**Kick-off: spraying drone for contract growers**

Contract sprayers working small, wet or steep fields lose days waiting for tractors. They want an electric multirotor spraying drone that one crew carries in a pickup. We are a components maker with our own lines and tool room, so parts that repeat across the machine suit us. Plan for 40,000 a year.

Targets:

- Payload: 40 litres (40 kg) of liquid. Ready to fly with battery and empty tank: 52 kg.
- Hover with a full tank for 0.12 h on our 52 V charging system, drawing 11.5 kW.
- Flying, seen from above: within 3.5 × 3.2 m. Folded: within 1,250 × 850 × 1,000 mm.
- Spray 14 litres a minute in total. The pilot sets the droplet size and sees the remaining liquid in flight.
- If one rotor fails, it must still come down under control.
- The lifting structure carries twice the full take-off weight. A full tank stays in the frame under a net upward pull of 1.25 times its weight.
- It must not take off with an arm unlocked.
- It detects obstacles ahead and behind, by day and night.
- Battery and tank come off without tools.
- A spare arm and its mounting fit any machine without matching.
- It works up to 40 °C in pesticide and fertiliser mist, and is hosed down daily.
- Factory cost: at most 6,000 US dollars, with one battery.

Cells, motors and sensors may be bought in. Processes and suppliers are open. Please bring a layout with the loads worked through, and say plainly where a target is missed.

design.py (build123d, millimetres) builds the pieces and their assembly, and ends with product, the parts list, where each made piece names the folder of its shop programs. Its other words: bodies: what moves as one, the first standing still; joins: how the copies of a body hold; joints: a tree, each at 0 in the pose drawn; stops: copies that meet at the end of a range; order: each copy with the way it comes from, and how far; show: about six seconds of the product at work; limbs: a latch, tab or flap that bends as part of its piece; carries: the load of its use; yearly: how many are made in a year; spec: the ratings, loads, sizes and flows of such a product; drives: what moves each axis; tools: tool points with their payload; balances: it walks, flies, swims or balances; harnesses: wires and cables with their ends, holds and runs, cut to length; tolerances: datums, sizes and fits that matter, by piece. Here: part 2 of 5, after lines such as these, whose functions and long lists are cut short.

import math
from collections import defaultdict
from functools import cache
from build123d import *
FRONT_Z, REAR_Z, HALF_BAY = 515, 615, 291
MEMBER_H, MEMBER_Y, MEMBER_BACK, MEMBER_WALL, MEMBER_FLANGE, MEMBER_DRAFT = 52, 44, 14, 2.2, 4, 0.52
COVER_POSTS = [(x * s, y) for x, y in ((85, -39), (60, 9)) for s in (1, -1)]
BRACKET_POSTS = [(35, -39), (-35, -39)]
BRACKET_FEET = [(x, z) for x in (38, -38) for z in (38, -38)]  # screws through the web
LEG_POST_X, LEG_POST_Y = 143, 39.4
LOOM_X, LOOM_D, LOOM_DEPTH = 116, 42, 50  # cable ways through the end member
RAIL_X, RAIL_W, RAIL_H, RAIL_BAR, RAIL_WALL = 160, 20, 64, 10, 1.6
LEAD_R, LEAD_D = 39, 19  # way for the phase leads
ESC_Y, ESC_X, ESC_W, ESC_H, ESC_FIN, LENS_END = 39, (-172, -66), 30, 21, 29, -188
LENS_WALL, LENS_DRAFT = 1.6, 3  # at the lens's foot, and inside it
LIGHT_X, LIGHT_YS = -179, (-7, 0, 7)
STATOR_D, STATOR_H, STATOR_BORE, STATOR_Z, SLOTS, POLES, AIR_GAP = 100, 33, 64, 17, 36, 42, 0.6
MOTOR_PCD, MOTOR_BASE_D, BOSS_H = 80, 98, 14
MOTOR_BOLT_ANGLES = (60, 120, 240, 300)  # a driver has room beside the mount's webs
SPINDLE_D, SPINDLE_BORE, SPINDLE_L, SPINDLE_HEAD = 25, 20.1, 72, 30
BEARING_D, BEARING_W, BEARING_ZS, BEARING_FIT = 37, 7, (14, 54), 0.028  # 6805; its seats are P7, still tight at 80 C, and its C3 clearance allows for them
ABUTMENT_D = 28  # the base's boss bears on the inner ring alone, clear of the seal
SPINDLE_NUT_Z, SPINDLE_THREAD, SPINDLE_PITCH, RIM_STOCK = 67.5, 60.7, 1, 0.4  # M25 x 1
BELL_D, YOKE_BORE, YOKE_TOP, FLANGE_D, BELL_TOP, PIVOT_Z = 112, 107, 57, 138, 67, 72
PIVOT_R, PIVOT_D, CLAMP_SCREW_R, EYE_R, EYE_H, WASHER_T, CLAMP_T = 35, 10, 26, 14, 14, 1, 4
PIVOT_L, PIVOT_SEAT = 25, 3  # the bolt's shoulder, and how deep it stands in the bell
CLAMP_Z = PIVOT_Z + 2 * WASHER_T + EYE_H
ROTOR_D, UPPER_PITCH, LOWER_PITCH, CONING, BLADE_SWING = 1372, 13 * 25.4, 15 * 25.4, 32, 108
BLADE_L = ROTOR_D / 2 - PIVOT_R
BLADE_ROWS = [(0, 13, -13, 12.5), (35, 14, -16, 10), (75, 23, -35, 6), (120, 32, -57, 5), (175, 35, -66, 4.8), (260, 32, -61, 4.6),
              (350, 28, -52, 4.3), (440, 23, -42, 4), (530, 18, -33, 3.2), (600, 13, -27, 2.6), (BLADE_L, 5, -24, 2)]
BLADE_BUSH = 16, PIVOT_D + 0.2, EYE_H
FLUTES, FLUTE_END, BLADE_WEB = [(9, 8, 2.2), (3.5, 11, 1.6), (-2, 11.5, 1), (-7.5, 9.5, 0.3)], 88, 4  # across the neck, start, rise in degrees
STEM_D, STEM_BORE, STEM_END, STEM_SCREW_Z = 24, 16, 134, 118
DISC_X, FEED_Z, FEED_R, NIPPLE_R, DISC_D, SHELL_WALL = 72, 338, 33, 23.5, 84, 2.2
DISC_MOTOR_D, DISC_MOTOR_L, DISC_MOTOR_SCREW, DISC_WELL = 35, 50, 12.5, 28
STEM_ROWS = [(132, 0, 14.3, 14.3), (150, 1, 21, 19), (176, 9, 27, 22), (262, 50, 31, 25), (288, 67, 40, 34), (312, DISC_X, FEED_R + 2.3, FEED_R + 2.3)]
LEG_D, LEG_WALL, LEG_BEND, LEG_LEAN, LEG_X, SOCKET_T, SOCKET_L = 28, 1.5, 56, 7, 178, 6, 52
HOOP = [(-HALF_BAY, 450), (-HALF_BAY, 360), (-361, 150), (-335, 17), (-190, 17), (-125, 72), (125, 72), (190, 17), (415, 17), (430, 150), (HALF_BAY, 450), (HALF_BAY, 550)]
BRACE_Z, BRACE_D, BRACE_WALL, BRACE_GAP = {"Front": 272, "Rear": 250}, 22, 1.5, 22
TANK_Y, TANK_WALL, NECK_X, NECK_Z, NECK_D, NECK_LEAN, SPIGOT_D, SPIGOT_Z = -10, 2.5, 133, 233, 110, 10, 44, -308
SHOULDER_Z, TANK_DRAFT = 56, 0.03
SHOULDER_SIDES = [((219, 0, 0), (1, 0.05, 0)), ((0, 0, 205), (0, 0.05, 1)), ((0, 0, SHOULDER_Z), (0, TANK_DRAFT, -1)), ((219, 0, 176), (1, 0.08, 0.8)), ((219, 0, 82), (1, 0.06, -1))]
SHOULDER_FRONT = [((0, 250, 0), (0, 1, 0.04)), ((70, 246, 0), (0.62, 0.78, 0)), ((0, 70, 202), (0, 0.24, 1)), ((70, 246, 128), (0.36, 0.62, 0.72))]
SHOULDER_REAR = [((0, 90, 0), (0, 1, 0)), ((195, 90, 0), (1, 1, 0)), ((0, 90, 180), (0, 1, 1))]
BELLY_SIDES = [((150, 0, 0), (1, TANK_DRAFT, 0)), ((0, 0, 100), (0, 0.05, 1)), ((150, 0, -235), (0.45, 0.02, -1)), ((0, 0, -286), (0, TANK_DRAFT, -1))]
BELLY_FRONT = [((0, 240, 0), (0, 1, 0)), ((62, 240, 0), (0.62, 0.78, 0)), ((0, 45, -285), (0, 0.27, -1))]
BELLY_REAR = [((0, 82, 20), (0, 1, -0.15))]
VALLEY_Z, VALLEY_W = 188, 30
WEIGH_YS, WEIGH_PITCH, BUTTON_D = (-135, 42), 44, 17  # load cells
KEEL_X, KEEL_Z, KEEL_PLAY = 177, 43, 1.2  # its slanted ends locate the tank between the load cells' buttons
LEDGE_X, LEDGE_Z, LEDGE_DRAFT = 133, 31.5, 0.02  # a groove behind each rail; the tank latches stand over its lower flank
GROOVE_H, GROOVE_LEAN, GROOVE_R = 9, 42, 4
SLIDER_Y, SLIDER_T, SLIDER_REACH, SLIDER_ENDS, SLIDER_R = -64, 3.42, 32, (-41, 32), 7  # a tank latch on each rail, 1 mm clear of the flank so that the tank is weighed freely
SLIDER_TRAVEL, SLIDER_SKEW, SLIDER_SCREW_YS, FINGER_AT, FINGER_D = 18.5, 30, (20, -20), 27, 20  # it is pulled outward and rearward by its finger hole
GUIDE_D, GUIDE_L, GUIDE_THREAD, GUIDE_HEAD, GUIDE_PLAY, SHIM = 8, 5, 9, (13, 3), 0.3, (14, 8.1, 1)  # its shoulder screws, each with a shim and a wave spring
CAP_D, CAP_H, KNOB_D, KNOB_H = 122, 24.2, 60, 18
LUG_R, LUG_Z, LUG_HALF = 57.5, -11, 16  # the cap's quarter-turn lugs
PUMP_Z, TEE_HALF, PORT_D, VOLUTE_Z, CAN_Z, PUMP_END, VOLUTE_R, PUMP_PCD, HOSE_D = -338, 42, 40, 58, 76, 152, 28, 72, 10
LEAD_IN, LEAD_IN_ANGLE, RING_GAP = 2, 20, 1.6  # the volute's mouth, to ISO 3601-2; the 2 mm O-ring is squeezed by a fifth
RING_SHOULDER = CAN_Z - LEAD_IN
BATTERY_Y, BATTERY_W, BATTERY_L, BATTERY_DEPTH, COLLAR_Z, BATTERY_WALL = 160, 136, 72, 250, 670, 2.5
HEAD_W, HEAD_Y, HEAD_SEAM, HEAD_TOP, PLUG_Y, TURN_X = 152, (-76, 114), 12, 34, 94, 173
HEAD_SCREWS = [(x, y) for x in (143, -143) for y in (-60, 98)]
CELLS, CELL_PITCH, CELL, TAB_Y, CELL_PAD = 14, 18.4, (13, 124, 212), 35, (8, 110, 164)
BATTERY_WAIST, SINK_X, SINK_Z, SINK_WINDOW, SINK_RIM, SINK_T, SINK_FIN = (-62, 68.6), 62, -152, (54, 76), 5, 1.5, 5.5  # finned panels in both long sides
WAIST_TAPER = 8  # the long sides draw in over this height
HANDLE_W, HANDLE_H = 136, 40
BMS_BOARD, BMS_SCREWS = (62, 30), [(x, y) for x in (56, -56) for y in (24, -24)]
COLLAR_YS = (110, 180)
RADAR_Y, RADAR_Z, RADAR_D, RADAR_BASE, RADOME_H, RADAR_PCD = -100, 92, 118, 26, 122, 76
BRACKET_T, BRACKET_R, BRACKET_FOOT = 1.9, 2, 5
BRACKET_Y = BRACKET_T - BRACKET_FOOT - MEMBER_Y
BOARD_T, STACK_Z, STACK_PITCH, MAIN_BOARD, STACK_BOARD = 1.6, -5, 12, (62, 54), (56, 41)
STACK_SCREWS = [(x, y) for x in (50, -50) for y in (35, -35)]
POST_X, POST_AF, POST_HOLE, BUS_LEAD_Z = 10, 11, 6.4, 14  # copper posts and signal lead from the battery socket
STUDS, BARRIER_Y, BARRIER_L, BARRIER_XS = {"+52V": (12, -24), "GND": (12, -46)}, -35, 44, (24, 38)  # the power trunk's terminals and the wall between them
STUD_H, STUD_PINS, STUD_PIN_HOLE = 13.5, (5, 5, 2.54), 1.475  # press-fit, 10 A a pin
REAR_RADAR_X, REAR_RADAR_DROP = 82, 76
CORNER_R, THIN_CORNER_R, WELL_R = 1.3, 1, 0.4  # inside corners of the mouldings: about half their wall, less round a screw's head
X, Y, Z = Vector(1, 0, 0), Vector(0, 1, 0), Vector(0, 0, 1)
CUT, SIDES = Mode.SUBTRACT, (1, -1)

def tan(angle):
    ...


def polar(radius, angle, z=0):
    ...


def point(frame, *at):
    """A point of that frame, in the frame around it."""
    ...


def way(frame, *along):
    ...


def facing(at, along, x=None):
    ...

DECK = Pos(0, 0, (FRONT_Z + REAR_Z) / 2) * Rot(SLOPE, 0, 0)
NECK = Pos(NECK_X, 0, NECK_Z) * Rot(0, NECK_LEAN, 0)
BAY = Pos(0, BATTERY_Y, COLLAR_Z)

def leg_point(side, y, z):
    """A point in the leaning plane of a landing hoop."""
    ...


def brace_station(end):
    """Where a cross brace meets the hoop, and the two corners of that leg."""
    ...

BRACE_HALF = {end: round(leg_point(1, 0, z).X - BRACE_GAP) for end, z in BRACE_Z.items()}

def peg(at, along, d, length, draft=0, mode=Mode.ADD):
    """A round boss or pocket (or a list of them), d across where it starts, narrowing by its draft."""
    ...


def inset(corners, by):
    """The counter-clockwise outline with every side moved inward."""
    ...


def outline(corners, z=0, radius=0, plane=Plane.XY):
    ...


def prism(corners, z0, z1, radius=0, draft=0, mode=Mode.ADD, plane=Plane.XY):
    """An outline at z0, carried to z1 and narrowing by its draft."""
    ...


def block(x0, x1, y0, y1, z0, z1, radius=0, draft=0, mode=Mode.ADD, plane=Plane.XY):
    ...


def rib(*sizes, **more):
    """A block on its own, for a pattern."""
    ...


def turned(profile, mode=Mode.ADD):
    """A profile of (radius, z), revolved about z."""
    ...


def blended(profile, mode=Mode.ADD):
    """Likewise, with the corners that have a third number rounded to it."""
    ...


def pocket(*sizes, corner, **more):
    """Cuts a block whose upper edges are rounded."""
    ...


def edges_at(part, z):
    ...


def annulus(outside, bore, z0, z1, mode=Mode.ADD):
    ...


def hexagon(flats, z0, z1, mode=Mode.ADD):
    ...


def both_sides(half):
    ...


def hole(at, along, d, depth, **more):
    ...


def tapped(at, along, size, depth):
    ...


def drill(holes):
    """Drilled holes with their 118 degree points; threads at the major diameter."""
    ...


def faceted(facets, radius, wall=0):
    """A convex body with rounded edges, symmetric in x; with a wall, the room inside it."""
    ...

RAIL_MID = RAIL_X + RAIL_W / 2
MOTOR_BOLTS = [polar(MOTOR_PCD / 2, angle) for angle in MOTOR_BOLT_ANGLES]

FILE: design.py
@cache
def make_controller_lens():
    with BuildPart() as lens:
        block(LENS_END, ESC_X[0] + 10, -ESC_W, ESC_W, 2, ESC_FIN - 1, radius=4, draft=2)
        fillet(lens.edges().group_by(Axis.Z)[-1], 3)
        block(LIGHT_X - 4, LIGHT_X + 4, -12, 12, ESC_FIN - 1, ESC_FIN - 0.6, radius=3, draft=10)
        peg([(LIGHT_X, y, ESC_FIN - 0.6) for y in LIGHT_YS], Z, 5, 0.5, 45)
        pocket(LENS_END + LENS_WALL, ESC_X[0] + 12, LENS_WALL - ESC_W, ESC_W - LENS_WALL, 2, ESC_FIN - 2.8, corner=THIN_CORNER_R, radius=2.6, draft=LENS_DRAFT)
        split(bisect_by=Plane((ESC_X[0], 0, 2), z_dir=(1, 0, tan(1))), keep=Keep.BOTTOM)
    return lens.part


def main_screws(side):
    return STACK_SCREWS + [(side * x, BARRIER_Y) for x in BARRIER_XS]


def grid(x, y, columns, rows, pitch):
    return [(x + pitch * (i - (columns - 1) / 2), y + pitch * (k - (rows - 1) / 2)) for i in range(columns) for k in range(rows)]


def terminal_pins(side):
    return [at for x, y in STUDS.values() for at in grid(side * x, y, *STUD_PINS)]


def make_board(x0, x1, half, screws, pins=(), posts=()):
    with BuildPart() as board:
        block(x0, x1, -half, half, 0, BOARD_T)
        with Locations(*screws):
            Hole(1.6)
        for spots, d in ((pins, STUD_PIN_HOLE), (posts, POST_HOLE)):
            if spots:
                peg(list(spots), Z, d, BOARD_T, mode=CUT)
    return board.part


# ---------------------------------------------------------------- motor and rotor

STATOR_TOP = STATOR_Z + STATOR_H
MOTOR_BASE_HOLES = [tapped(p, Z, 5, 12) for p in MOTOR_BOLTS]


@cache
def motor_base_casting():
    r, seat = MOTOR_BASE_D / 2, STATOR_BORE / 2
    with BuildPart() as base:
        turned([(12, -0.5), (r, -0.5), (r - 0.2, 3), (seat + 2.4, 3), (seat + 2, STATOR_Z + 0.5), (seat + 1.1, STATOR_Z + 0.5), (seat + 0.5, STATOR_TOP),
                (seat - 2, STATOR_TOP), (seat - 3.2, 3.5), (16, 3.5), (15.5, BOSS_H - 1.5), (ABUTMENT_D / 2 - 0.5, BOSS_H + 0.5), (11.4, BOSS_H + 0.5)])
        with Locations(*(Rot(0, 0, angle) for angle in MOTOR_BOLT_ANGLES)):
            add(rib(seat - 1.5, MOTOR_PCD / 2 + 5.2, -5.2, 5.2, 2, 9, radius=3.5, draft=3))
        with PolarLocations(0, 6):
            add(rib(14, seat - 2.4, -1.5, 1.5, 3, 10, draft=3))
        block(-LEAD_D / 2 - 1, LEAD_D / 2 + 1, seat + 2.6, r + 9, 4, -1, radius=4, draft=3, mode=CUT)
    return base.part


def make_motor_base():
    with BuildPart() as base:
        add(motor_base_casting())
        split(bisect_by=Plane.XY)
        seat, bore = STATOR_BORE / 2 - 0.02, SPINDLE_D / 2 - 0.02
        turned([(seat, STATOR_Z), (40, STATOR_Z), (40, STATOR_TOP), (seat - 0.5, STATOR_TOP), (seat, STATOR_TOP - 0.5)], CUT)
        turned([(0, -1), (bore, -1), (bore, BOSS_H), (20, BOSS_H), (20, BOSS_H + 1), (0, BOSS_H + 1)], CUT)
        annulus(MOTOR_BASE_D + 2, MOTOR_BASE_D - 2 * RIM_STOCK, -1, 4, CUT)
        drill(MOTOR_BASE_HOLES)
    return base.part


SPINDLE_PROFILE = [(SPINDLE_D / 2 - 0.6, SPINDLE_L), (SPINDLE_D / 2, SPINDLE_L - 1), (SPINDLE_D / 2, 0), (SPINDLE_HEAD / 2, 0), (SPINDLE_HEAD / 2, -3.5)]


def make_motor_spindle():
    """Fixed and hollow; its head is the motor's pilot in the mount."""
    with BuildPart() as spindle:
        turned([(SPINDLE_BORE / 2, SPINDLE_L), *SPINDLE_PROFILE, (SPINDLE_BORE / 2, SPINDLE_PROFILE[-1][1])])
    return spindle.part


NUT_FLATS, NUT_H, NUT_FACE = 28, 5, BEARING_ZS[1] + BEARING_W - SPINDLE_NUT_Z


def make_spindle_nut():
    """Its sleeve clamps the inner rings and its hexagon stands clear above the bell; spacer and land set the bearings' preload."""
    with BuildPart() as nut:
        hexagon(NUT_FLATS, 0, NUT_H)
        peg((0, 0, NUT_FACE), Z, NUT_FLATS - 0.2, -NUT_FACE)
        Hole(SPINDLE_D / 2)
    return nut.part


BELL_HOLES = [tapped((s * PIVOT_R, 0, PIVOT_Z - PIVOT_SEAT), -Z, 8, 15) for s in SIDES] + [tapped((0, s * CLAMP_SCREW_R, BELL_TOP), -Z, 5, 12) for s in SIDES]
BELL_FOOT, BELL_SPIGOT, BELL_VANES = 11.5, 52.5, 18
LAND = (BEARING_ZS[0] + BEARING_W, BEARING_ZS[1])  # a bearing is pressed against it from each end


@cache
def bell_casting():
    r, under = FLANGE_D / 2, BELL_TOP - 3
    bore = [(18.2, BELL_TOP), (17.6, LAND[1] + 0.5), (17.4, LAND[1] + 0.5), (16.5, LAND[0] - 0.5), (17.7, LAND[0] - 0.5), (18.2, BELL_FOOT)]
    with BuildPart() as bell:
        turned([(22, BELL_FOOT), (22.8, under), (50.6, under), (51.2, BELL_SPIGOT), (54, BELL_SPIGOT), (54.2, YOKE_TOP - 0.5), (BELL_D / 2 - 0.4, YOKE_TOP - 0.5),
                (BELL_D / 2, under), (r, under), (r - 0.2, BELL_TOP - 1), (r - 1.4, BELL_TOP), *bore])
        with PolarLocations(0, BELL_VANES, 180 / BELL_VANES):  # 1450 mm2 of outlets above the magnet ring
            add(rib(48, 58, -6, 6, BELL_SPIGOT - 1, under, draft=3), mode=CUT)
        with PolarLocations(0, BELL_VANES):  # fan vanes draw air through the windings and these outlets
            add(rib(45, r - 1, -1.2, 1.2, under, YOKE_TOP + 1.5, draft=3))
        for side in SIDES:
            peg((side * PIVOT_R, 0, BELL_TOP), Z, 22, PIVOT_Z - BELL_TOP, 5)
            peg((side * PIVOT_R, 0, under), -Z, 16.8, 7, 3)
            peg((0, side * CLAMP_SCREW_R, under), -Z, 10.5, 7, 3)
            block(side * 21, side * 51.5, -2, 2, under, under - 6, draft=3)
            peg((side * PIVOT_R, 0, PIVOT_Z), -Z, 6.2, 16, 2.5, CUT)
    return bell.part


def make_motor_bell():
    with BuildPart() as bell:
        add(bell_casting())
        seat, spigot = (BEARING_D - BEARING_FIT) / 2, YOKE_BORE / 2 - 0.02
        for mouth, floor, lead_in in ((BELL_TOP, LAND[1], -0.6), (BELL_FOOT, LAND[0], 0.6)):
            turned([(0, floor), (seat, floor), (seat, mouth + lead_in), (seat + 0.6, mouth), (0, mouth)], CUT)
        turned([(spigot - 0.5, BELL_SPIGOT), (60, BELL_SPIGOT), (60, YOKE_TOP), (spigot, YOKE_TOP), (spigot, BELL_SPIGOT + 0.5)], CUT)
        annulus(FLANGE_D + 2, FLANGE_D - 2 * RIM_STOCK, BELL_TOP - 4, BELL_TOP, CUT)
        peg([(s * PIVOT_R, 0, PIVOT_Z) for s in SIDES], -Z, PIVOT_D, PIVOT_SEAT, mode=CUT)
        drill(BELL_HOLES)
    return bell.part


SPACER_D, SPACER_BORE, SPACER_L, SPACER_COLLAR = 28.6, SPINDLE_D + 0.2, LAND[1] - LAND[0], (32.4, 2, 4)


def make_inner_spacer():
    """Its collar keeps it central in the bell until the spindle enters."""
    with BuildPart() as spacer:
        annulus(SPACER_D, SPACER_BORE, 0, SPACER_L)
        annulus(SPACER_COLLAR[0], SPACER_BORE, *SPACER_COLLAR[1:])
    return spacer.part


def make_ring(outside, bore, height):
    with BuildPart() as ring:
        annulus(outside, bore, 0, height)
    return ring.part


PIVOT_TOP = PIVOT_Z - PIVOT_SEAT + PIVOT_L
CLAMP_HOLES = [hole((s * PIVOT_R, 0, PIVOT_TOP), -Z, PIVOT_D - 0.2, 8, ream=PIVOT_D) for s in SIDES]

@cache
def clamp_casting():
    """Ties the tops of the two blade bolts, so that each is in double shear; its skirt shields the bearing."""
    top, skirt = CLAMP_Z + CLAMP_T, BELL_TOP - 2
    with BuildPart() as clamp:
        prism(both_sides([(8, -34), (PIVOT_R + 14, -9), (PIVOT_R + 14, 9), (8, 34)]), CLAMP_Z, top, radius=9, draft=1.5)
        turned([(0, skirt), (18.3, skirt), (19.2, CLAMP_Z), (19.2, top), (18.8, top + 3), (0, top + 3)])
        turned([(0, skirt), (16.9, skirt), (16.55, SPINDLE_NUT_Z + NUT_H + 0.5), (15.2, CLAMP_Z), (15.4, top + 3), (0, top + 3)], CUT)
        for side in SIDES:
            peg((0, side * CLAMP_SCREW_R, CLAMP_Z), -Z, 10.8, CLAMP_Z - BELL_TOP, 1.5)
            peg((0, side * CLAMP_SCREW_R, CLAMP_Z), -Z, 5.4, 22, -2, CUT)
            peg((0, side * CLAMP_SCREW_R, CLAMP_Z), Z, 5.4, 5, -3, CUT)
            peg((side * PIVOT_R, 0, top), Z, 18, PIVOT_TOP - top, 5)
            peg((side * PIVOT_R, 0, CLAMP_Z), Z, PIVOT_D - 1.2, 7, -3, CUT)
    return clamp.part


def make_blade_clamp():
    with BuildPart() as clamp:
        add(clamp_casting())
        drill(CLAMP_HOLES)
    return clamp.part


@cache
def make_hub_cap():
    """A soft plug; its skirt swells out again under the waist of the clamp's bore."""
    with BuildPart() as cap:
        turned([(0, 0), (13.6, 0), (13.9, -12), (15, -12), (15.7, -10.5), (15.85, 0), (18, 0), (17.4, 2), (0, 2)])
    return cap.part


def camber_line(row, pitch, hand):
    """Gives the point at a share of the chord, lifted off the camber line; the blade's twist follows its pitch."""
    x, lead, trail, _ = row
    grown = min(x / 120, 1) ** 1.5
    slope, rise = grown * pitch / (2 * math.pi * max(x + PIVOT_R, 170)), CONING * (x / BLADE_L) ** 2

    def at(share, lift=0):
        y = lead + (trail - lead) * share
        return Vector(x, hand * y, rise + slope * y + grown * 0.16 * (lead - trail) * share * (1 - share) + lift)
    return at


@cache
def aerofoil(pitch, hand):
    """hand is 1 for a blade that turns anticlockwise seen from above."""
    rim, sections = [k / 8 - 1 for k in range(17)], []
    with BuildPart() as blade:
        for row in BLADE_ROWS:
            at = camber_line(row, pitch, hand)
            points = [at(u * u, u * (row[3] * 1.22 * (1 - u * u) + 0.5)) for u in rim]
            sections.append(Face(Wire([Edge.make_spline(points, parameters=rim), Edge.make_line(points[-1], points[0])])))
        loft(sections)
    return blade.part


@cache
def flute(length):
    with BuildPart() as groove:
        with BuildSketch(Plane.XY.offset(BLADE_WEB / 2)):
            with Locations((length / 2, 0)):
                SlotOverall(length, 2)
        extrude(amount=EYE_H / 2, taper=-3.5)
        fillet(groove.edges().group_by(Axis.Z)[0], 0.8)
    return groove.part


@cache
def make_blade(pitch, hand):
    """The eye is an unbroken ring round a bush; the neck is ribbed alike on both faces, so that its web lies on the line of pull."""
    with BuildPart() as blade:
        add(aerofoil(pitch, hand))
        turned([(0, -EYE_H / 2), (EYE_R - 0.4, -EYE_H / 2), (EYE_R, 0), (EYE_R - 0.4, EYE_H / 2), (0, EYE_H / 2)])
        for y, start, rise in FLUTES:  # too thick to mould solid
            with Locations(*(Pos(start, hand * y, 0) * Rot(0, -rise, 0) * Rot(turn, 0, 0) for turn in (0, 180))):
                add(flute(FLUTE_END - start), mode=CUT)
        Hole(BLADE_BUSH[0] / 2 + 0.05)
    return blade.part


def make_stator():
    with BuildPart() as stator:
        with BuildSketch(Plane.XY.offset(STATOR_Z)):
            Circle(STATOR_D / 2)
            Circle(STATOR_BORE / 2, mode=CUT)
            with PolarLocations(STATOR_D / 2, SLOTS, 180 / SLOTS):
                Rectangle(6, 2, mode=CUT)
        extrude(amount=STATOR_H)
        with BuildSketch(Plane.XY.offset(STATOR_Z - 4.5)):
            with PolarLocations(41, SLOTS):
                Rectangle(11, 5.4)
        extrude(amount=STATOR_H + 9)
    return stator.part


def make_magnet_ring():
    with BuildPart() as ring:
        with BuildSketch(Plane.XY.offset(STATOR_Z)):
            Circle(YOKE_BORE / 2 + 1)
            Circle(STATOR_D / 2 + AIR_GAP, mode=CUT)
            with PolarLocations(STATOR_D / 2 + 1, POLES):
                Rectangle(4, 1.2, mode=CUT)
        extrude(amount=STATOR_H)
        annulus(BELL_D, YOKE_BORE, STATOR_Z - 2, YOKE_TOP)
    return ring.part


# ---------------------------------------------------------------- atomizer

STEM_START = -17
STEM_PROFILE = [(9.4, STEM_START), (10, STEM_START + 0.6), (10, SPINDLE_L), (STEM_D / 2, SPINDLE_L), (STEM_D / 2, STEM_END)]
STEM_HOLES = [tapped((0, s * STEM_D / 2, STEM_SCREW_Z), Y * -s, 3, 5) for s in SIDES]
FEED_SCREW_Z, COLLAR_START = FEED_Z - 12, 106


def make_atomizer_stem():
    """Passes through the lower motor's spindle and is drawn tight by an M20 x 1 nut."""
    with BuildPart() as stem:
        turned([(STEM_BORE / 2, STEM_START), *STEM_PROFILE, (STEM_BORE / 2, STEM_END)])
        drill(STEM_HOLES)
    return stem.part


def atomizer_body(wall):
    rows = [(COLLAR_START - 2, *STEM_ROWS[0][1:]), *STEM_ROWS, (FEED_Z, *STEM_ROWS[-1][1:])]
    with BuildPart() as box:  # on its outer side
        for side in SIDES:
            block(wall - 12, 50 - wall, 212 + wall, 292 - wall, 0, side * (19 - wall), radius=8 - wall, draft=2, plane=Plane.XZ)
        if wall:
            rims = box.edges().group_by(Axis.Y)
            fillet(rims[0] + rims[-1], CORNER_R)
    with BuildPart() as body:
        for z, x, length, width in rows:
            with BuildSketch(Plane((x, 0, z), x_dir=Y, z_dir=Z)):
                Ellipse(width - wall, length - wall)
        loft(ruled=True)
        add(box.part)
    return body.part


SHELL_SCREWS = [(0, STEM_ROWS[0][3], STEM_SCREW_Z), (DISC_X, STEM_ROWS[-1][3], FEED_SCREW_Z)]


@cache
def make_atomizer_shell(side):
    with BuildPart() as shell:
        add(atomizer_body(0))
        for x, y, z in SHELL_SCREWS:
            peg((x, 1.5 - y, z), -Y, 9, 2, 10)
        add(atomizer_body(SHELL_WALL), mode=CUT)
        block(-60, 140, COLLAR_START, FEED_Z - 2.5, 0, 50, draft=1, mode=Mode.INTERSECT, plane=Plane.XZ)
        for x, y, z in SHELL_SCREWS:
            peg((x, 4 - y, z), -Y, 3.4, 6, mode=CUT)
        if side > 0:
            mirror(about=Plane.XZ, mode=Mode.REPLACE)
    return shell.part


FEED_LUG_HALF, FEED_LUG_T, FEED_CORE_D, FEED_CORE_L = 3.4, 7, 3.6, 7.5  # lugs for the shells' screws, cored from below
FEED_CORES = [(0, s * (FEED_R - FEED_LUG_T / 2), 0) for s in SIDES]
FEED_HOLES = [tapped((0, s * FEED_R, FEED_SCREW_Z - FEED_Z), Y * -s, 3, FEED_LUG_T + 1) for s in SIDES]


@cache
def feed_casting():
    """Carries the disc motor and leads its heat to the liquid; the nipple beside it drops that into the disc's well."""
    with BuildPart() as plate:  # the motor is seated on thermal paste
        blended([(3.1, 0), (FEED_R + 2.2, 0), (FEED_R + 2.3, -2.5), (FEED_R + 0.05, -2.5), (FEED_R - 0.25, -18), (FEED_R - 1.8, -18), (FEED_R - 2.4, -2.5, CORNER_R), (3, -2.5)])
        peg((-NIPPLE_R, 0, -2.5), -Z, 8.6, 14, 1.5)
        fillet(edges_at(plate, -2.5).sort_by_distance((-NIPPLE_R, 0, 0))[0], THIN_CORNER_R)
        peg((-NIPPLE_R, 0, 0), -Z, 6.4, 17, 2, CUT)
        for side in SIDES:
            block(-FEED_LUG_HALF, FEED_LUG_HALF, side * (FEED_R - FEED_LUG_T), side * (FEED_R - 1), -2.5, -16.5, draft=1.5)
            peg((0, side * DISC_MOTOR_SCREW, 0), -Z, 3.6, 2.5, 2, CUT)
        peg(FEED_CORES, -Z, FEED_CORE_D, FEED_CORE_L, 3, CUT)
        split(bisect_by=Plane.YZ.offset(FEED_R + 2.1), keep=Keep.BOTTOM)  # the gate is trimmed off on this flat
    return plate.part


def make_feed_plate():
    with BuildPart() as plate:
        add(feed_casting())
        drill(FEED_HOLES)
    return plate.part


DISC_Z, DISC_RIB = 10, 3
DISC_HUB_D, DISC_HUB_L, DISC_FLATS = 10, 9, 4


@cache
def make_spray_disc():
    with BuildPart() as disc:
        turned([(2.1, 0), (DISC_D / 2, 0), (DISC_D / 2 - 1, 2), (2.1, 2)])
        peg((0, 0, 0), -Z, DISC_HUB_D, DISC_HUB_L, 2)
        with PolarLocations(0, 24):
            add(rib(DISC_WELL + 0.5, DISC_D / 2 - 2, -0.6, 0.6, 0, -DISC_RIB))
        with BuildSketch():  # seat for the shaft's two flats
            Circle(2.55)
            Rectangle(DISC_FLATS + 0.1, 6, mode=Mode.INTERSECT)
        extrude(amount=-DISC_HUB_L, mode=CUT)
    return disc.part


@cache
def make_disc_ring():
    """The disc's upper layer; its lip keeps the liquid in the well."""
    with BuildPart() as ring:
        blended([(DISC_WELL + 1.5, 0), (DISC_D / 2 - 1, 0), (DISC_D / 2 - 1.4, -1.5), (DISC_WELL + 2.5, -1.5, THIN_CORNER_R), (DISC_WELL + 1.5, -5), (DISC_WELL, -5)])
    return ring.part


def make_disc_motor():
    with BuildPart() as motor:
        annulus(DISC_MOTOR_D, 0, -DISC_MOTOR_L, 0)
        annulus(5.1, 0, -25, 0, CUT)
        for side in SIDES:
            peg((0, side * DISC_MOTOR_SCREW, 0), -Z, 3, 7, mode=CUT)
    return motor.part


def make_disc_shaft():
    with BuildPart() as shaft:
        annulus(5, 0, -27.4, DISC_Z)
        for side in SIDES:
            block(side * DISC_FLATS / 2, side * 4, -3, 3, DISC_Z - DISC_HUB_L, DISC_Z, mode=CUT)
        annulus(4, 0, DISC_Z, DISC_Z + 9)
    return shaft.part


# ---------------------------------------------------------------- landing gear

HOOP_CORNERS = [Vector(y, z / math.cos(math.radians(LEG_LEAN))) for y, z in HOOP]
LEG_BOLT = 26  # from the tube's end


def hoop_holes():
    holes = [hole(end + Vector(0, -LEG_BOLT, LEG_D / 2), -Z, 5.3, LEG_D + 1) for end in (HOOP_CORNERS[0], HOOP_CORNERS[-1])]
    return holes + [hole((brace_station(end)[0], BRACE_Z[end] / math.cos(math.radians(LEG_LEAN)), LEG_D / 2), -Z, 7.8, LEG_D + 2, ream=8) for end in ("Front", "Rear")]


def make_landing_hoop():
    with BuildPart() as hoop:
        with BuildLine() as path:
            FilletPolyline(*HOOP_CORNERS, radius=LEG_BEND)
        with BuildSketch(Plane(HOOP_CORNERS[0], z_dir=-Y)):
            Circle(LEG_D / 2)
            Circle(LEG_D / 2 - LEG_WALL, mode=CUT)
        sweep(path=path.wire())
        drill(hoop_holes())
    return hoop.part


SOCKET_DROP = (FRONT_Z - MEMBER_H - HOOP[0][1])


def socket_flange(level):
    """The member's underside, seen from the socket: that lies along z, with the tube's end at its origin."""
    top = leg_point(1, 0, level - MEMBER_H - SOCKET_DROP)
    return (Pos(top.X, 0, -SOCKET_DROP) * Rot(0, -LEG_LEAN, 0)).inverse()


def socket_holes(level):
    flange = socket_flange(level)
    return [hole(point(flange, LEG_POST_X, s * LEG_POST_Y, 0), way(flange, -Z), 5.5, SOCKET_T + 1) for s in SIDES] + [hole((20, 0, -LEG_BOLT), -X, 5.3, 40)]


@cache
def socket_casting(level):
    flange = socket_flange(level)
    x = point(flange.inverse(), 0, 0, 0).X
    plan = [(LEG_POST_X - 9, -47), (LEG_POST_X + 10, -47), (x + 20, -10), (x + 20, 10), (LEG_POST_X + 10, 47), (LEG_POST_X - 9, 47)]
    with BuildPart() as socket:
        peg((0, 0, 20), -Z, LEG_D + 9, SOCKET_L + 20, 1.2)
        split(bisect_by=Plane(flange).offset(-1), keep=Keep.BOTTOM)
        prism(plan, 0, -SOCKET_T, radius=7, draft=10, plane=Plane(flange))
        peg((0, 0, -SOCKET_L), Z, LEG_D - 0.4, SOCKET_L - 0.5, 1.3, CUT)
        peg((0, 0, 4), Z, LEG_D - 1, 20, -3, CUT)
    return socket.part


def make_leg_socket(level):
    with BuildPart() as socket:
        add(socket_casting(level))
        peg((0, 0, 0), -Z, LEG_D + 0.2, SOCKET_L, mode=CUT)
        drill(socket_holes(level))
    return socket.part


BRACE_LEAN = 90 - X.get_angle(leg_point(1, *HOOP[1]) - leg_point(1, *HOOP[2]))
SADDLE = Rot(-BRACE_LEAN, 0, 0)
SADDLE_HOLE = tapped(point(SADDLE, 0, 0, 13), way(SADDLE, Z), 5, 10)


@cache
def brace_end_casting():
    """A socket for the brace, along z, on a saddle that leans with the leg."""
    with BuildPart() as end:
        peg(point(SADDLE, 0, -30, 0), way(SADDLE, Y), LEG_D + 5, 60)
        block(-20, 20, -22, 22, -2, 30, draft=1, mode=Mode.INTERSECT)
        block(-15.5, 15.5, -30, 30, -2, 30, mode=Mode.INTERSECT)
        split(bisect_by=Plane(SADDLE).offset(3))
        peg((0, 0, 6), Z, BRACE_D + 6, 44, 0.8)
        peg((0, 0, 20.5), Z, BRACE_D + 0.05, 32, -0.6, CUT)
        peg(point(SADDLE, 0, -30, 0), way(SADDLE, Y), LEG_D, 60, mode=CUT)
    return end.part


def make_brace_end():
    with BuildPart() as end:
        add(brace_end_casting())
        drill([SADDLE_HOLE])
    return end.part


RADAR_HANGER_XS = (REAR_RADAR_X - 18, REAR_RADAR_X - 48)
BRACE_HOLES = [hole((x, 0, BRACE_D / 2), -Z, 7.8, BRACE_D + 2, ream=8) for x in RADAR_HANGER_XS]


def make_cross_brace(end):
    with BuildPart() as brace:
        with BuildSketch(Plane.YZ):
            Circle(BRACE_D / 2)
            Circle(BRACE_D / 2 - BRACE_WALL, mode=CUT)
        extrude(amount=BRACE_HALF[end], both=True)
        drill(BRACE_HOLES if end == "Rear" else [])
    return brace.part


# Angle brackets: half width, length of the face and of the flange outside; holes (x, from the corner, d) in each
STACK_DROP = MEMBER_H + BRACKET_T - STACK_Z
RADAR_BOLTS = [polar(RADAR_PCD / 2, 90 + 120 * k) for k in range(3)]
HANGER_DROP = REAR_RADAR_DROP - BRACE_D / 2
NOSE_BRACKET = (58, 102, 18, [(x, STACK_DROP + y, 4.2) for x, y in STACK_SCREWS] + [(x, MEMBER_H + BRACKET_T + z, 7.1) for x, z in BRACKET_FEET], [(x, y - BRACKET_Y + BRACKET_T, 4.5) for x, y in BRACKET_POSTS])
BOARD_BRACKET = (*NOSE_BRACKET[:3], NOSE_BRACKET[3] + [(0, MEMBER_H + BRACKET_T, LOOM_D + 4)], NOSE_BRACKET[4])
RADAR_HANGER = (48, HANGER_DROP + 48, 58, [(p.X, HANGER_DROP + p.Y, 4.5) for p in RADAR_BOLTS] + [(0, HANGER_DROP, 22)], [(0, REAR_RADAR_X + BRACKET_T - x, 5.5) for x in RADAR_HANGER_XS])


def make_bracket(half, face, flange, face_holes, flange_holes):
    with BuildPart() as bracket:
        with BuildSketch(Plane.YZ) as profile:
            Polygon((0, 0), (face, 0), (face, BRACKET_T), (BRACKET_T, BRACKET_T), (BRACKET_T, flange), (0, flange), align=None)
            fillet(profile.vertices().sort_by_distance((BRACKET_T, BRACKET_T, 0))[0], BRACKET_R)
            fillet(profile.vertices().sort_by_distance((0, 0, 0))[0], BRACKET_R + BRACKET_T)
        extrude(amount=half, both=True)
        fillet(bracket.edges().filter_by(lambda e: abs(e.length - BRACKET_T) < 1e-6), 4)
        for x, y, d in face_holes:
            peg((x, y, 0), Z, d, BRACKET_T, mode=CUT)
        for x, z, d in flange_holes:
            peg((x, 0, z), Y, d, BRACKET_T, mode=CUT)
    return bracket.part


# ---------------------------------------------------------------- tank and pumps

def tank_grooves(wall):
    """They widen from the parting to the belly's ends, so the mould draws out of them."""
    sections = []
    for y in (-1, 260):
        x, ledge, top = LEDGE_X - TANK_DRAFT * y, LEDGE_Z - LEDGE_DRAFT * y, LEDGE_Z + GROOVE_H + TANK_DRAFT * y
        corners = [(x, ledge), (x + 60, ledge), (x + 60, top + 60 / tan(GROOVE_LEAN)), (x, top)]
        sections.append(outline(inset(corners, -wall), -y, GROOVE_R + wall, Plane.XZ))
    with BuildPart(mode=Mode.PRIVATE) as grooves:
        loft(sections, ruled=True)
        mirror(about=Plane.YZ)
    return grooves.part


def tank_belly(facets, wall):
    grooves = tank_grooves(wall)
    with BuildPart(mode=Mode.PRIVATE) as belly:
        add(faceted(BELLY_SIDES + facets, 12, wall))
        split(bisect_by=Plane.XZ, keep=Keep.BOTTOM)
        skin = belly.part.shell()
        add(grooves, mode=CUT)
        fillet([e for e in belly.edges() if (e @ 0.5).Y > 0.1 and grooves.is_inside(e @ 0.5, 1e-3) and skin.distance_to(e @ 0.5) < 1e-3], GROOVE_R - wall)
    return belly.part


def tank_half(shoulder, belly, cell_y, wall):
    with BuildPart() as half:
        add(faceted(SHOULDER_SIDES + shoulder, 9, wall))
        valley = both_sides([(VALLEY_W, VALLEY_Z), (VALLEY_W + 120, VALLEY_Z + 60)])
        prism(inset(valley, -wall), 1, -260, radius=10 + wall, draft=-2, mode=CUT, plane=Plane.XZ)
        lower = tank_belly(belly, wall)
        add(lower)
        split(bisect_by=Plane.XZ, keep=Keep.BOTTOM)
        step = [e for e in half.edges() if all(abs(v.Z - SHOULDER_Z - wall - TANK_DRAFT * v.Y) < 0.1 for v in e.vertices()) and (e @ 0.5).Y > 0.1 and lower.is_inside(e @ 0.5, 1e-3)]
        fillet(step, 3 + wall)
        touch = Vector(RAIL_MID, abs(cell_y - TANK_Y)) - polar(BUTTON_D / 2 + KEEL_PLAY, 45)
        keel = faceted([((KEEL_X, 0, 0), (1, TANK_DRAFT, 0)), ((0, 0, KEEL_Z), (0, TANK_DRAFT, -1)), ((0, 0, 90), (0, 0, 1)), (touch, (1, 1, 0)), ((0, touch.Y + 36, 0), (0, 1, 0))], 6, wall)
        plain = half.part
        add(keel)
        split(bisect_by=Plane.XZ, keep=Keep.BOTTOM)
        seam = [e for e in half.edges() if (e @ 0.5).Y > 0.1 and KEEL_Z - 1 < (e @ 0.5).Z < 70 and keel.is_inside(e @ 0.5, 1e-3) and plain.is_inside(e @ 0.5, 1e-3)]
        fillet(seam, 2 + wall)
    return half.part


def cap_lugs(profile, half):
    """Two opposite stretches of a ring, toward +y and -y."""
    with BuildPart(mode=Mode.PRIVATE) as lugs:
        turned(profile)
        block(-half, half, -90, 90, -90, 90, mode=Mode.INTERSECT)
    return lugs.part


@cache
def tank_body(wall):
    front, rear = tank_half(SHOULDER_FRONT, BELLY_FRONT, WEIGH_YS[0], wall), tank_half(SHOULDER_REAR, BELLY_REAR, WEIGH_YS[1], wall)
    r, spigot, end, flare = NECK_D / 2 - wall, SPIGOT_D / 2 - wall, SPIGOT_Z + wall, -16 - 0.3 * wall
    with BuildPart() as neck:
        blended([(0, wall), (r, wall), (r, flare, 4 + wall), (r + 27, flare - 39), (0, flare - 39)])
        if not wall:
            add(cap_lugs([(r - 1, LUG_Z), (LUG_R, LUG_Z), (LUG_R, LUG_Z + 2), (r - 1, LUG_Z + 2.8)], LUG_HALF))
    with BuildPart() as body:
        add([front.mirror(Plane.XZ), rear])
        add(NECK * neck.part)
        blended([(0, end), (spigot, end, 1.5), (spigot, SPIGOT_Z + 20 + 0.4 * wall, 4 + wall), (spigot + 12, SPIGOT_Z + 32 + 0.4 * wall), (0, SPIGOT_Z + 33)])
    return body.part


TANK_OUTLET = hole((0, 0, SPIGOT_Z), Z, 25, 5)


def make_tank():
    with BuildPart() as tank:
        add(tank_body(0))
        add(tank_body(TANK_WALL), mode=CUT)
        drill([TANK_OUTLET])
    return tank.part


GASKET_T, STRAINER_RIM, LUG_RAMP = 2.1, 2, 2  # a gasket lies under the strainer's rim and one on it; the ramps squeeze each from 3
CAP_SEAT = 2 * GASKET_T + STRAINER_RIM


def cap_windows(grow=0):
    """The mould forms the lugs' upper faces through these, outside the gasket."""
    inner, outer = NECK_D / 2 + 0.3, LUG_R + 0.4 + grow
    land, floor, half = LUG_Z - grow, LUG_Z - LUG_RAMP - grow, LUG_HALF - 4
    with BuildPart(mode=Mode.PRIVATE) as windows:
        turned([(inner, floor), (outer, floor), (outer + 0.4, 16), (inner - (16 - floor) * tan(3), 16)])
        block(-half, half, -90, 90, floor, 16, draft=-3, mode=Mode.INTERSECT)
        for side in SIDES:
            prism([(side * x, z) for x, z in ((-20, floor), (half, floor), (2, land), (-20, land))], 0, -side * 70, mode=CUT, plane=Plane.XZ)
    return windows.part


@cache
def make_tank_cap():
    r, k, top, rim = CAP_D / 2, KNOB_D / 2, CAP_SEAT + 3, CAP_SEAT + 3 - CAP_H
    with BuildPart() as cap:
        turned([(LUG_R + 0.6, rim), (r, rim), (r - 0.4, top - 1), (r - 1.4, top), (k, top), (k - 1, top + KNOB_H - 1.5), (k - 2.5, top + KNOB_H), (6.15, top + KNOB_H),
                (6.15, top + KNOB_H - 2.6), (k - 3.6, top + KNOB_H - 2.6), (k - 2.6, CAP_SEAT), (LUG_R + 0.25, CAP_SEAT)])
        add(cap_lugs([(NECK_D / 2 + 1.3, rim), (r - 1, rim), (r - 1, LUG_Z), (NECK_D / 2 + 0.35, LUG_Z)], LUG_HALF - 4.1))
        with PolarLocations(0, 8, 22.5):
            add(rib(r - 2, r + 4, -2, 2, rim, top + 9, radius=1, draft=1))
            add(rib(r - 18, r - 1, -1.4, 1.4, top - 1, top + 6, draft=2))
            add(rib(k - 2, k + 2.5, -2, 2, top, top + KNOB_H - 2, radius=1, draft=2))
        for start in (-50, 130):  # these ribs centre cap, gasket and strainer on the neck
            with PolarLocations(0, 3, start, 150):
                add(rib(NECK_D / 2 + 0.25, r - 1.5, -0.9, 0.9, CAP_SEAT + 0.5, LUG_Z + 6, draft=0.6))
        with PolarLocations(0, 2, 108):  # and these end its quarter turn
            add(rib(NECK_D / 2 + 0.25, r - 1.5, -1, 1, CAP_SEAT + 0.5, LUG_Z, draft=0.6))
        add(cap_windows(), mode=CUT)
    return cap.part


@cache
def make_strainer():
    with BuildPart() as strainer:
        turned([(0, -70), (42, -70), (50, 0), (NECK_D / 2 + 0.1, 0), (NECK_D / 2, STRAINER_RIM), (48.4, STRAINER_RIM), (40.4, -68.2), (0, -68.2)])
        with BuildSketch(Plane.XY.offset(-70)):
            with PolarLocations(26, 24):
                Rectangle(24, 1.2)
        extrude(amount=2, mode=CUT)
    return strainer.part


TEE_SEAT, TEE_FOOT, PLUG_D, PLUG_L, PLUG_HEAD, PLUG_RELIEF = SPIGOT_Z - PUMP_Z, 27, 32, 12, 5, 3
PLUG_SEAT = hole((0, 0, -TEE_FOOT), Z, PLUG_D - 1.5, 16, angle=180, tap=PLUG_D, pitch=1.5, tap_depth=13)
PROBE_AT = (0, 26, 15)  # above the pumps' eyes, so it is dry before they draw air
PROBE_SEAT = hole(PROBE_AT, -Y, 11, 17, tap=12, pitch=1, tap_depth=14.5)


def tee_bore(grow=0):
    with BuildPart(mode=Mode.PRIVATE) as bore:
        peg((0, 0, -TEE_FOOT), Z, PLUG_D - 1.6 + grow, TEE_FOOT + TEE_SEAT - 3, 0.6)
    return bore.part


@cache
def tee_moulding():
    """Hot-plate welded under the tank's outlet; M40 x 1.5 toward each pump, M32 x 1.5 for the filter plug."""
    with BuildPart() as tee:
        turned([(0, -TEE_FOOT), (19.6, -TEE_FOOT), (19.4, TEE_SEAT - 6), (SPIGOT_D / 2, TEE_SEAT - 2), (SPIGOT_D / 2, TEE_SEAT), (0, TEE_SEAT)])
        peg((-TEE_HALF, 0, 0), X, PORT_D, 2 * TEE_HALF)
        peg(PROBE_AT, -Y, 19, 14, -1)
        peg(PROBE_AT, -Y, 10.6, 8, 1, CUT)
        add(tee_bore(), mode=CUT)
        peg((0, 0, TEE_SEAT), -Z, 26, 3, mode=CUT)
        for side in SIDES:
            peg((side * TEE_HALF, 0, 0), X * -side, PORT_D - 6, TEE_HALF, 0.6, CUT)
    return tee.part


def make_outlet_tee():
    with BuildPart() as tee:
        add(tee_moulding())
        peg((0, 0, -TEE_FOOT), Z, PLUG_D, PLUG_SEAT["tap_depth"], mode=CUT)
        peg((0, 0, -TEE_FOOT), Z, PLUG_SEAT["d"], PLUG_SEAT["depth"], mode=CUT)
        drill([PROBE_SEAT])
    return tee.part


PLUG_PROFILE = [(PLUG_D / 2 - 1, -PLUG_L), (PLUG_D / 2, 1 - PLUG_L), (PLUG_D / 2, 0)]


def make_filter_plug():
    with BuildPart() as plug:
        hexagon(41, 0, PLUG_HEAD)
        turned([(0, -PLUG_L), *PLUG_PROFILE, (0, 0)])
        annulus(PLUG_D + 1, PLUG_D - 2.2, -PLUG_RELIEF - 1, -1, mode=CUT)  # the land behind it centres the gasket
    return plug.part


@cache
def make_pump_collar(bore=PORT_D):
    """Right-handed on the tee and left-handed on the pump: it draws the two onto the gasket while neither turns."""
    with BuildPart() as collar:
        turned([(bore / 2, 0), (PORT_D / 2 + 3.2, 0), (PORT_D / 2 + 2.8, 22), (bore / 2, 22)])
        with PolarLocations(0, 12):
            add(rib(PORT_D / 2 + 2, PORT_D / 2 + 6, -1.5, 1.5, 0, 20, draft=1))
    return collar.part


PUMP_BOLTS = [polar(PUMP_PCD / 2, 45 + 90 * k) for k in range(4)]
OUTLET_Z, OUTLET_END, PUMP_FLANGE = VOLUTE_Z + 8, 50, 31.5


@cache
def make_pump_volute():
    with BuildPart() as volute:
        blended([(0, TEE_HALF + 2), (PORT_D / 2, TEE_HALF + 2), (PORT_D / 2, VOLUTE_Z, CORNER_R), (VOLUTE_R + 2.4, VOLUTE_Z), (VOLUTE_R + 2.9, CAN_Z - 3.5, THIN_CORNER_R),
                 (2 * PUMP_FLANGE, CAN_Z - 3.5), (2 * PUMP_FLANGE, CAN_Z), (0, CAN_Z)])
        block(-PUMP_FLANGE, PUMP_FLANGE, -PUMP_FLANGE, PUMP_FLANGE, CAN_Z, TEE_HALF, radius=6, draft=2, mode=Mode.INTERSECT)
        peg((0, 20, OUTLET_Z), Y, 10.4, OUTLET_END - 20, 0.6)
        blended([(0, TEE_HALF), (16.8, TEE_HALF), (16.4, VOLUTE_Z, CORNER_R), (9, VOLUTE_Z), (9, VOLUTE_Z + 3), (VOLUTE_R - 0.3, VOLUTE_Z + 3, CORNER_R), (VOLUTE_R, RING_SHOULDER, 1),
                 (VOLUTE_R + LEAD_IN * tan(LEAD_IN_ANGLE), CAN_Z, 0.3), (VOLUTE_R + 2, CAN_Z), (0, CAN_Z + 2)], CUT)
        peg((0, OUTLET_END, OUTLET_Z), -Y, 7.4, 26, 0.6, CUT)
        for p in PUMP_BOLTS:
            peg(p + Z * CAN_Z, -Z, 3.3, 4, -1, CUT)
    return volute.part


CAN_END = CAN_Z + 24

@cache
def make_pump_can():
    """Parts the liquid from the motor; the drive passes through it magnetically. Its shoulder holds the O-ring past the volute's lead-in."""
    seat, tip = VOLUTE_R - RING_GAP, RING_SHOULDER - 3
    with BuildPart() as can:
        block(-PUMP_FLANGE, PUMP_FLANGE, -PUMP_FLANGE, PUMP_FLANGE, CAN_Z, CAN_Z + 3, radius=6, draft=2)
        blended([(0, CAN_Z + 1), (18, CAN_Z + 3), (15, CAN_Z + 3, THIN_CORNER_R), (14.7, CAN_END + 2), (4.6, CAN_END + 2, THIN_CORNER_R), (4.4, CAN_END + 9), (0, CAN_END + 9)])
        blended([(seat - 5, CAN_Z), (seat - 2.1, CAN_Z, THIN_CORNER_R), (seat - 2, tip), (seat - 0.05, tip, 0.6), (seat, RING_SHOULDER, 0.4), (VOLUTE_R - 0.15, RING_SHOULDER),
                 (VOLUTE_R - 0.1, CAN_Z, 0.5), (VOLUTE_R + 2, CAN_Z), (seat, CAN_Z + 1)])
        blended([(0, CAN_Z), (13.3, CAN_Z), (13, CAN_END, THIN_CORNER_R), (2.55, CAN_END), (2.55, CAN_END + 7), (0, CAN_END + 7)], CUT)
        for p in PUMP_BOLTS:
            peg(p + Z * CAN_Z, Z, 3.4, 3, mode=CUT)
    return can.part


IMPELLER_Z = CAN_Z - 6
JOURNAL = hole((0, 0, CAN_END), -Z, 5.1, CAN_END - IMPELLER_Z + 1)  # the impeller runs on its 5 mm spindle
BACK_VANES, BACK_VANE_H, THRUST_D = 12, 3.2, 12  # back vanes balance the impeller's pull toward the inlet; the spindle's head bears what is left


@cache
def impeller_moulding():
    with BuildPart() as impeller:
        turned([(2.1, IMPELLER_Z), (23, IMPELLER_Z), (22.9, IMPELLER_Z + 2), (5.05, IMPELLER_Z + 2), (4.8, CAN_END - 0.3), (2.4, CAN_END - 0.3)])
        with PolarLocations(0, 6):
            add(rib(7, 21.8, 3, 5, IMPELLER_Z, VOLUTE_Z + 4, draft=1.5))
        with PolarLocations(0, BACK_VANES):
            add(rib(10, 22.6, -0.7, 0.7, IMPELLER_Z + 2, IMPELLER_Z + 2 + BACK_VANE_H, draft=1.5))
    return impeller.part


def make_impeller():
    with BuildPart() as impeller:
        add(impeller_moulding())
        drill([JOURNAL])
    return impeller.part


def make_pump_spindle():
    with BuildPart() as spindle:
        annulus(5, 0, IMPELLER_Z - 0.2, CAN_END + 7)
        annulus(THRUST_D, 0, IMPELLER_Z - 2.2, IMPELLER_Z - 0.2)
    return spindle.part


def make_pump_motor():
    with BuildPart() as motor:
        block(-PUMP_FLANGE, PUMP_FLANGE, -PUMP_FLANGE, PUMP_FLANGE, CAN_Z + 3, CAN_Z + 11, radius=6)
        turned([(0, CAN_Z + 11), (25, CAN_Z + 11), (25, PUMP_END - 16), (28, PUMP_END - 16), (28, PUMP_END - 3), (25, PUMP_END), (0, PUMP_END)])
        with PolarLocations(0, 12):
            add(rib(24, 28, -1, 1, CAN_Z + 11, PUMP_END - 20))
        annulus(42, 0, CAN_Z + 3, CAN_END + 14.1, CUT)
        annulus(8.1, 0, CAN_END, PUMP_END - 10, CUT)
        for p in PUMP_BOLTS:
            peg(p + Z * CAN_Z, Z, 3, 12, mode=CUT)
    return motor.part


def make_magnet_cup():
    with BuildPart() as cup:
        turned([(15.5, CAN_Z + 4), (20, CAN_Z + 4), (20, CAN_END + 14), (4, CAN_END + 14), (4, PUMP_END - 11), (0, PUMP_END - 11), (0, CAN_END + 10), (15.5, CAN_END + 10)])
    return cup.part


METER_Y, METER_Z, METER_INLET, VALVE_X = 25, -MEMBER_H - 56, 22, 96


def make_flow_meter():
    with BuildPart() as meter:
        block(-68, 68, 2, 18, -MEMBER_H, -MEMBER_H - 4, radius=6)
        block(-42, 42, -5, 39, -MEMBER_H - 4, METER_Z - 18, radius=6)
        for side in SIDES:
            peg((side * 60, COVER_POSTS[2][1], -MEMBER_H), -Z, 4.5, 4, mode=CUT)
            peg((side * METER_INLET, METER_Y, METER_Z - 18), -Z, 20, 18)  # push-in coupling with its release ring
            peg((side * METER_INLET, METER_Y, METER_Z - 36), -Z, 17, 4)
            peg((side * METER_INLET, METER_Y, METER_Z - 40), Z, 7.5, 43, mode=CUT)
            peg((side * 42, METER_Y, METER_Z), X * -side, 16, 10, mode=CUT)
            peg((side * 42, METER_Y, METER_Z), X * -side, 9, 25, mode=CUT)
    return meter.part


def make_spray_valve():
    """Screwed into the flow meter; shut without power."""
    reach = VALVE_X - 42
    with BuildPart() as valve:
        peg((-9, 0, 0), X, 16, 9)
        peg((0, 0, 0), X, 24, reach + 12)
        peg((30, 0, 0), -Z, 28, 46)
        peg((reach, 0, 0), Z, 8, 22)
        peg((-9, 0, 0), X, 9, reach + 14, mode=CUT)
        peg((reach, 0, 0), Z, 6, 22, mode=CUT)
    return valve.part


def make_load_cell(y):
    top = SHOULDER_Z + TANK_DRAFT * abs(y - TANK_Y) - RAIL_H / 2
    with BuildPart() as cell:
        block(-9, 9, -28, 28, 0, 4, radius=4)
        block(-9, 9, -15, 15, 4, 10, radius=2)
        peg((0, 0, 10), Z, BUTTON_D, 21)
        split(bisect_by=Plane((0, 0, top), z_dir=(0, math.copysign(TANK_DRAFT, TANK_Y - y), 1)), keep=Keep.BOTTOM)
        with Locations((0, WEIGH_PITCH / 2), (0, -WEIGH_PITCH / 2)):
            Hole(2.25)
    return cell.part


def make_tank_latch():
    """Shut, about the middle between its screws, with x outward; turned over, it serves the other rail."""
    finger, (front, rear) = polar(FINGER_AT, SLIDER_SKEW), SLIDER_ENDS
    ear_x, ear_y = finger.X + FINGER_D / 2 + SLIDER_R, finger.Y - FINGER_D / 2 - SLIDER_R
    with BuildPart() as latch:
        prism([(-SLIDER_REACH, front), (RAIL_W / 2 + 2, front), (RAIL_W / 2 + 2, ear_y), (ear_x, ear_y), (ear_x, rear), (-SLIDER_REACH, rear)], 0, SLIDER_T, SLIDER_R)
        with BuildSketch():
            with Locations(*(Y * y - polar(SLIDER_TRAVEL / 2, SLIDER_SKEW) for y in SLIDER_SCREW_YS)):
                SlotOverall(SLIDER_TRAVEL + GUIDE_D, GUIDE_D + GUIDE_PLAY, rotation=SLIDER_SKEW)
            with Locations(finger):
                Circle(FINGER_D / 2)
        extrude(amount=SLIDER_T, mode=CUT)
    return latch.part


# ---------------------------------------------------------------- battery

RAIL_TOP = Plane(BAY.inverse() * DECK * Pos(0, 0, RAIL_H / 2))
COLLAR_FEET = [point(RAIL_TOP.location, s * RAIL_MID, y, 0) for s in SIDES for y in COLLAR_YS]
SOCKET_SCREWS = [(s * 48, PLUG_Y) for s in SIDES]
TURN_Y = -22
COLLAR_NOTCH = both_sides([(RAIL_X + 7, -90), (RAIL_X + 1, -3)])  # through the front and rear skirts; its sides lean 4 degrees


@cache
def make_battery_collar():
    """Stands on the sloping rails, guides the battery and carries its socket and latches."""
    w, l = BATTERY_W + 0.6, BATTERY_L + 0.6
    with BuildPart() as post:
        blended([(0, -1), (12.5, -1), (12.5, -3), (11, -3, THIN_CORNER_R), (8.9, -81), (0, -81)])
    with BuildPart() as collar:
        block(-186, 186, -81, 82, -80, 0, radius=8, draft=1)
        pocket(-183.4, 183.4, -78.4, 79.4, -80, -3, corner=THIN_CORNER_R, radius=5.4, draft=1)
        prism(COLLAR_NOTCH, -90, 90, mode=CUT, plane=Plane.XZ)
        with Locations([(foot.X, foot.Y) for foot in COLLAR_FEET]):
            add(post.part)
        split(bisect_by=RAIL_TOP)
        block(-w - 3.2, w + 3.2, -l - 3.2, l + 3.2, -1, -60, radius=13, draft=0.8)
        fillet(edges_at(collar, -3).filter_by(lambda e: abs((e @ 0.5).X) < w + 4 and abs((e @ 0.5).Y) < l + 4), CORNER_R)
        block(-60, 60, 70, HEAD_Y[1], -3, 0, radius=6)
        block(-w, w, -l, l, 0, -61, radius=10.6, draft=0.6, mode=CUT)
        fillet(edges_at(collar, 0).filter_by(lambda e: abs((e @ 0.5).X) < w + 1 and abs((e @ 0.5).Y) < l + 1), CORNER_R)
        block(-38, 38, PLUG_Y - 13, PLUG_Y + 13, -3, 0, radius=3, mode=CUT)
        for foot in COLLAR_FEET:
            add(collar_well(foot), mode=CUT)
            peg(foot - Z * 2, Z, 6.2, 8, -1, CUT)
        for at in SOCKET_SCREWS:
            peg((*at, -3), Z, 4.5, 3, mode=CUT)
        for side in SIDES:
            peg((side * TURN_X, TURN_Y, 0), Z, 11, 3, 2)
            peg((side * TURN_X, TURN_Y, -3), -Z, 10, 3, 2)
            fillet([edges_at(collar, z).sort_by_distance((side * TURN_X, TURN_Y, z))[0] for z in (0, -3)], THIN_CORNER_R)
            peg((side * TURN_X, TURN_Y, 3), -Z, 5, 9, mode=CUT)
    return collar.part


def collar_well(foot, floor=3):
    with BuildPart() as well:
        peg((foot.X, foot.Y, 1), -Z, 17.4, 80, 1.5)
        split(bisect_by=RAIL_TOP.offset(floor))
        fillet(well.faces().sort_by(Axis.Z)[0].edges(), CORNER_R)
    return well.part


CELL_XS = [(k - (CELLS - 1) / 2) * CELL_PITCH for k in range(CELLS)]
CELL_Z = BATTERY_WALL - BATTERY_DEPTH


def battery_body(wall):
    waist, half = BATTERY_WAIST
    narrow, sections = half - waist * tan(0.6), []
    for z, l in ((0, BATTERY_L), (waist + WAIST_TAPER, BATTERY_L), (waist, narrow), (-BATTERY_DEPTH, narrow)):
        by = wall - z * tan(0.6)
        sections.append(outline(both_sides([(BATTERY_W - by, by - l), (BATTERY_W - by, l - by)]), z + wall, 10 - by))
    with BuildPart() as body:
        loft(sections, ruled=True)
        block(wall - HEAD_W, HEAD_W - wall, HEAD_Y[0] + wall, HEAD_Y[1] - wall, HEAD_SEAM, wall, radius=10 - wall, draft=1.5)
        fillet(edges_at(body, wall), CORNER_R)
        fillet(edges_at(body, wall - BATTERY_DEPTH), CORNER_R + BATTERY_WALL - wall)
    return body.part


WAIST_WALLS = [Rot(0, 0, turn) * Pos(0, BATTERY_WAIST[1] - BATTERY_WALL, BATTERY_WAIST[0] + BATTERY_WALL) * Rot(-0.6, 0, 0) * Pos(0, 0, SINK_Z - BATTERY_WAIST[0]) for turn in (0, 180)]
SINKS = [wall * Pos(s * SINK_X, 0, 0) for wall in WAIST_WALLS for s in SIDES]  # on the inside of the wall, y outward


def sink_profile():
    with BuildSketch() as profile:
        Rectangle(2 * (SINK_WINDOW[0] + SINK_RIM), SINK_T, align=(Align.CENTER, Align.MAX))
        with GridLocations(7, 0, 15, 1):
            Rectangle(SINK_T, SINK_FIN, align=(Align.CENTER, Align.MIN))
    return profile.sketch


def make_heat_sink():
    """Bonded behind a window of the case; gap filler leads the heat to it from the cells' edges."""
    half, height = SINK_WINDOW
    with BuildPart() as sink:
        extrude(sink_profile(), height + SINK_RIM, both=True)
        for end in SIDES:
            block(-half, half, 0, SINK_FIN, end * (height - 0.5), end * (height + SINK_RIM), mode=CUT)
    return sink.part


def make_gap_filler():
    half = SINK_X + SINK_WINDOW[0] + SINK_RIM
    with BuildPart() as filler:
        block(-half, half, CELL[1] / 2, BATTERY_L, SINK_Z - SINK_WINDOW[1], SINK_Z + SINK_WINDOW[1])
        split(bisect_by=Plane(WAIST_WALLS[0] * facing(Y * -SINK_T, Y)), keep=Keep.BOTTOM)
    return filler.part


def sink_window(reach):
    return rib(-SINK_WINDOW[0], SINK_WINDOW[0], -SINK_WINDOW[1], SINK_WINDOW[1], 0, -reach, radius=2, draft=-2, plane=Plane.XZ)


@cache
def make_battery_case():
    with BuildPart() as case:
        add(battery_body(0))
        add(battery_body(BATTERY_WALL), mode=CUT)
        add([at * sink_window(BATTERY_WALL + 1) for at in SINKS], mode=CUT)
        for x in CELL_XS[1:]:
            block(x - CELL_PITCH / 2 - 0.9, x - CELL_PITCH / 2 + 0.9, -55, 55, CELL_Z, CELL_Z + 8, draft=1)
        for at in HEAD_SCREWS:
            peg((*at, BATTERY_WALL), Z, 7.5, 14, 1)
            peg((*at, BATTERY_WALL + 14), -Z, 2.8, 13, mode=CUT)
        block(-36, 36, PLUG_Y - 11, PLUG_Y + 11, 0, BATTERY_WALL, radius=3, mode=CUT)
        for at in SOCKET_SCREWS:
            peg((*at, BATTERY_WALL), Z, 11.6, 2, 3)
            peg((*at, 0), Z, 8.8, 2.6, 3, CUT)
    return case.part


def lid_body(wall):
    with BuildPart() as body:
        block(wall - HEAD_W, HEAD_W - wall, HEAD_Y[0] + wall, HEAD_Y[1] - wall, HEAD_SEAM, HEAD_TOP - wall, radius=10 - wall, draft=2)
        fillet(body.edges().group_by(Axis.Z)[-1], 3.2 - wall)
    return body.part


BMS_Z, HEAD_POST = HEAD_TOP - 11, BATTERY_WALL + 14


@cache
def make_battery_lid():
    with BuildPart() as lid:
        add(lid_body(0))
        for side in SIDES:  # ears under the turn latches
            block(side * (HEAD_W - 2), side * (HEAD_W + 11), TURN_Y - 20, TURN_Y + 20, HEAD_SEAM, HEAD_SEAM + 2.6, radius=1.5, draft=2)
        add(lid_body(BATTERY_WALL), mode=CUT)
        for at in HEAD_SCREWS:
            peg((*at, HEAD_POST), Z, 10, HEAD_TOP - HEAD_POST - 2, -1)
            peg((*at, HEAD_POST + 2), Z, 7.2, 20, -1, CUT)
            peg((*at, HEAD_POST), Z, 3.8, 2, mode=CUT)
        for at in BMS_SCREWS:
            peg((*at, BMS_Z), Z, 6, 9, -1)
            peg((*at, BMS_Z), Z, 2.3, 9, mode=CUT)
        for at, d in (((HANDLE_W, 0), 5.5), ((-HANDLE_W, 0), 5.5), ((0, -52), 16.3)):
            peg((*at, HEAD_TOP), -Z, d, BATTERY_WALL, mode=CUT)
    return lid.part


HANDLE_D, HANDLE_BEND = 12, 24
HANDLE_CORNERS = [Vector(x * HANDLE_W, y * HANDLE_H) for x, y in ((-1, 0), (-1, 1), (1, 1), (1, 0))]
HANDLE_HOLES = [tapped((s * HANDLE_W, 0, 0), Y, 5, 9.5) for s in SIDES]
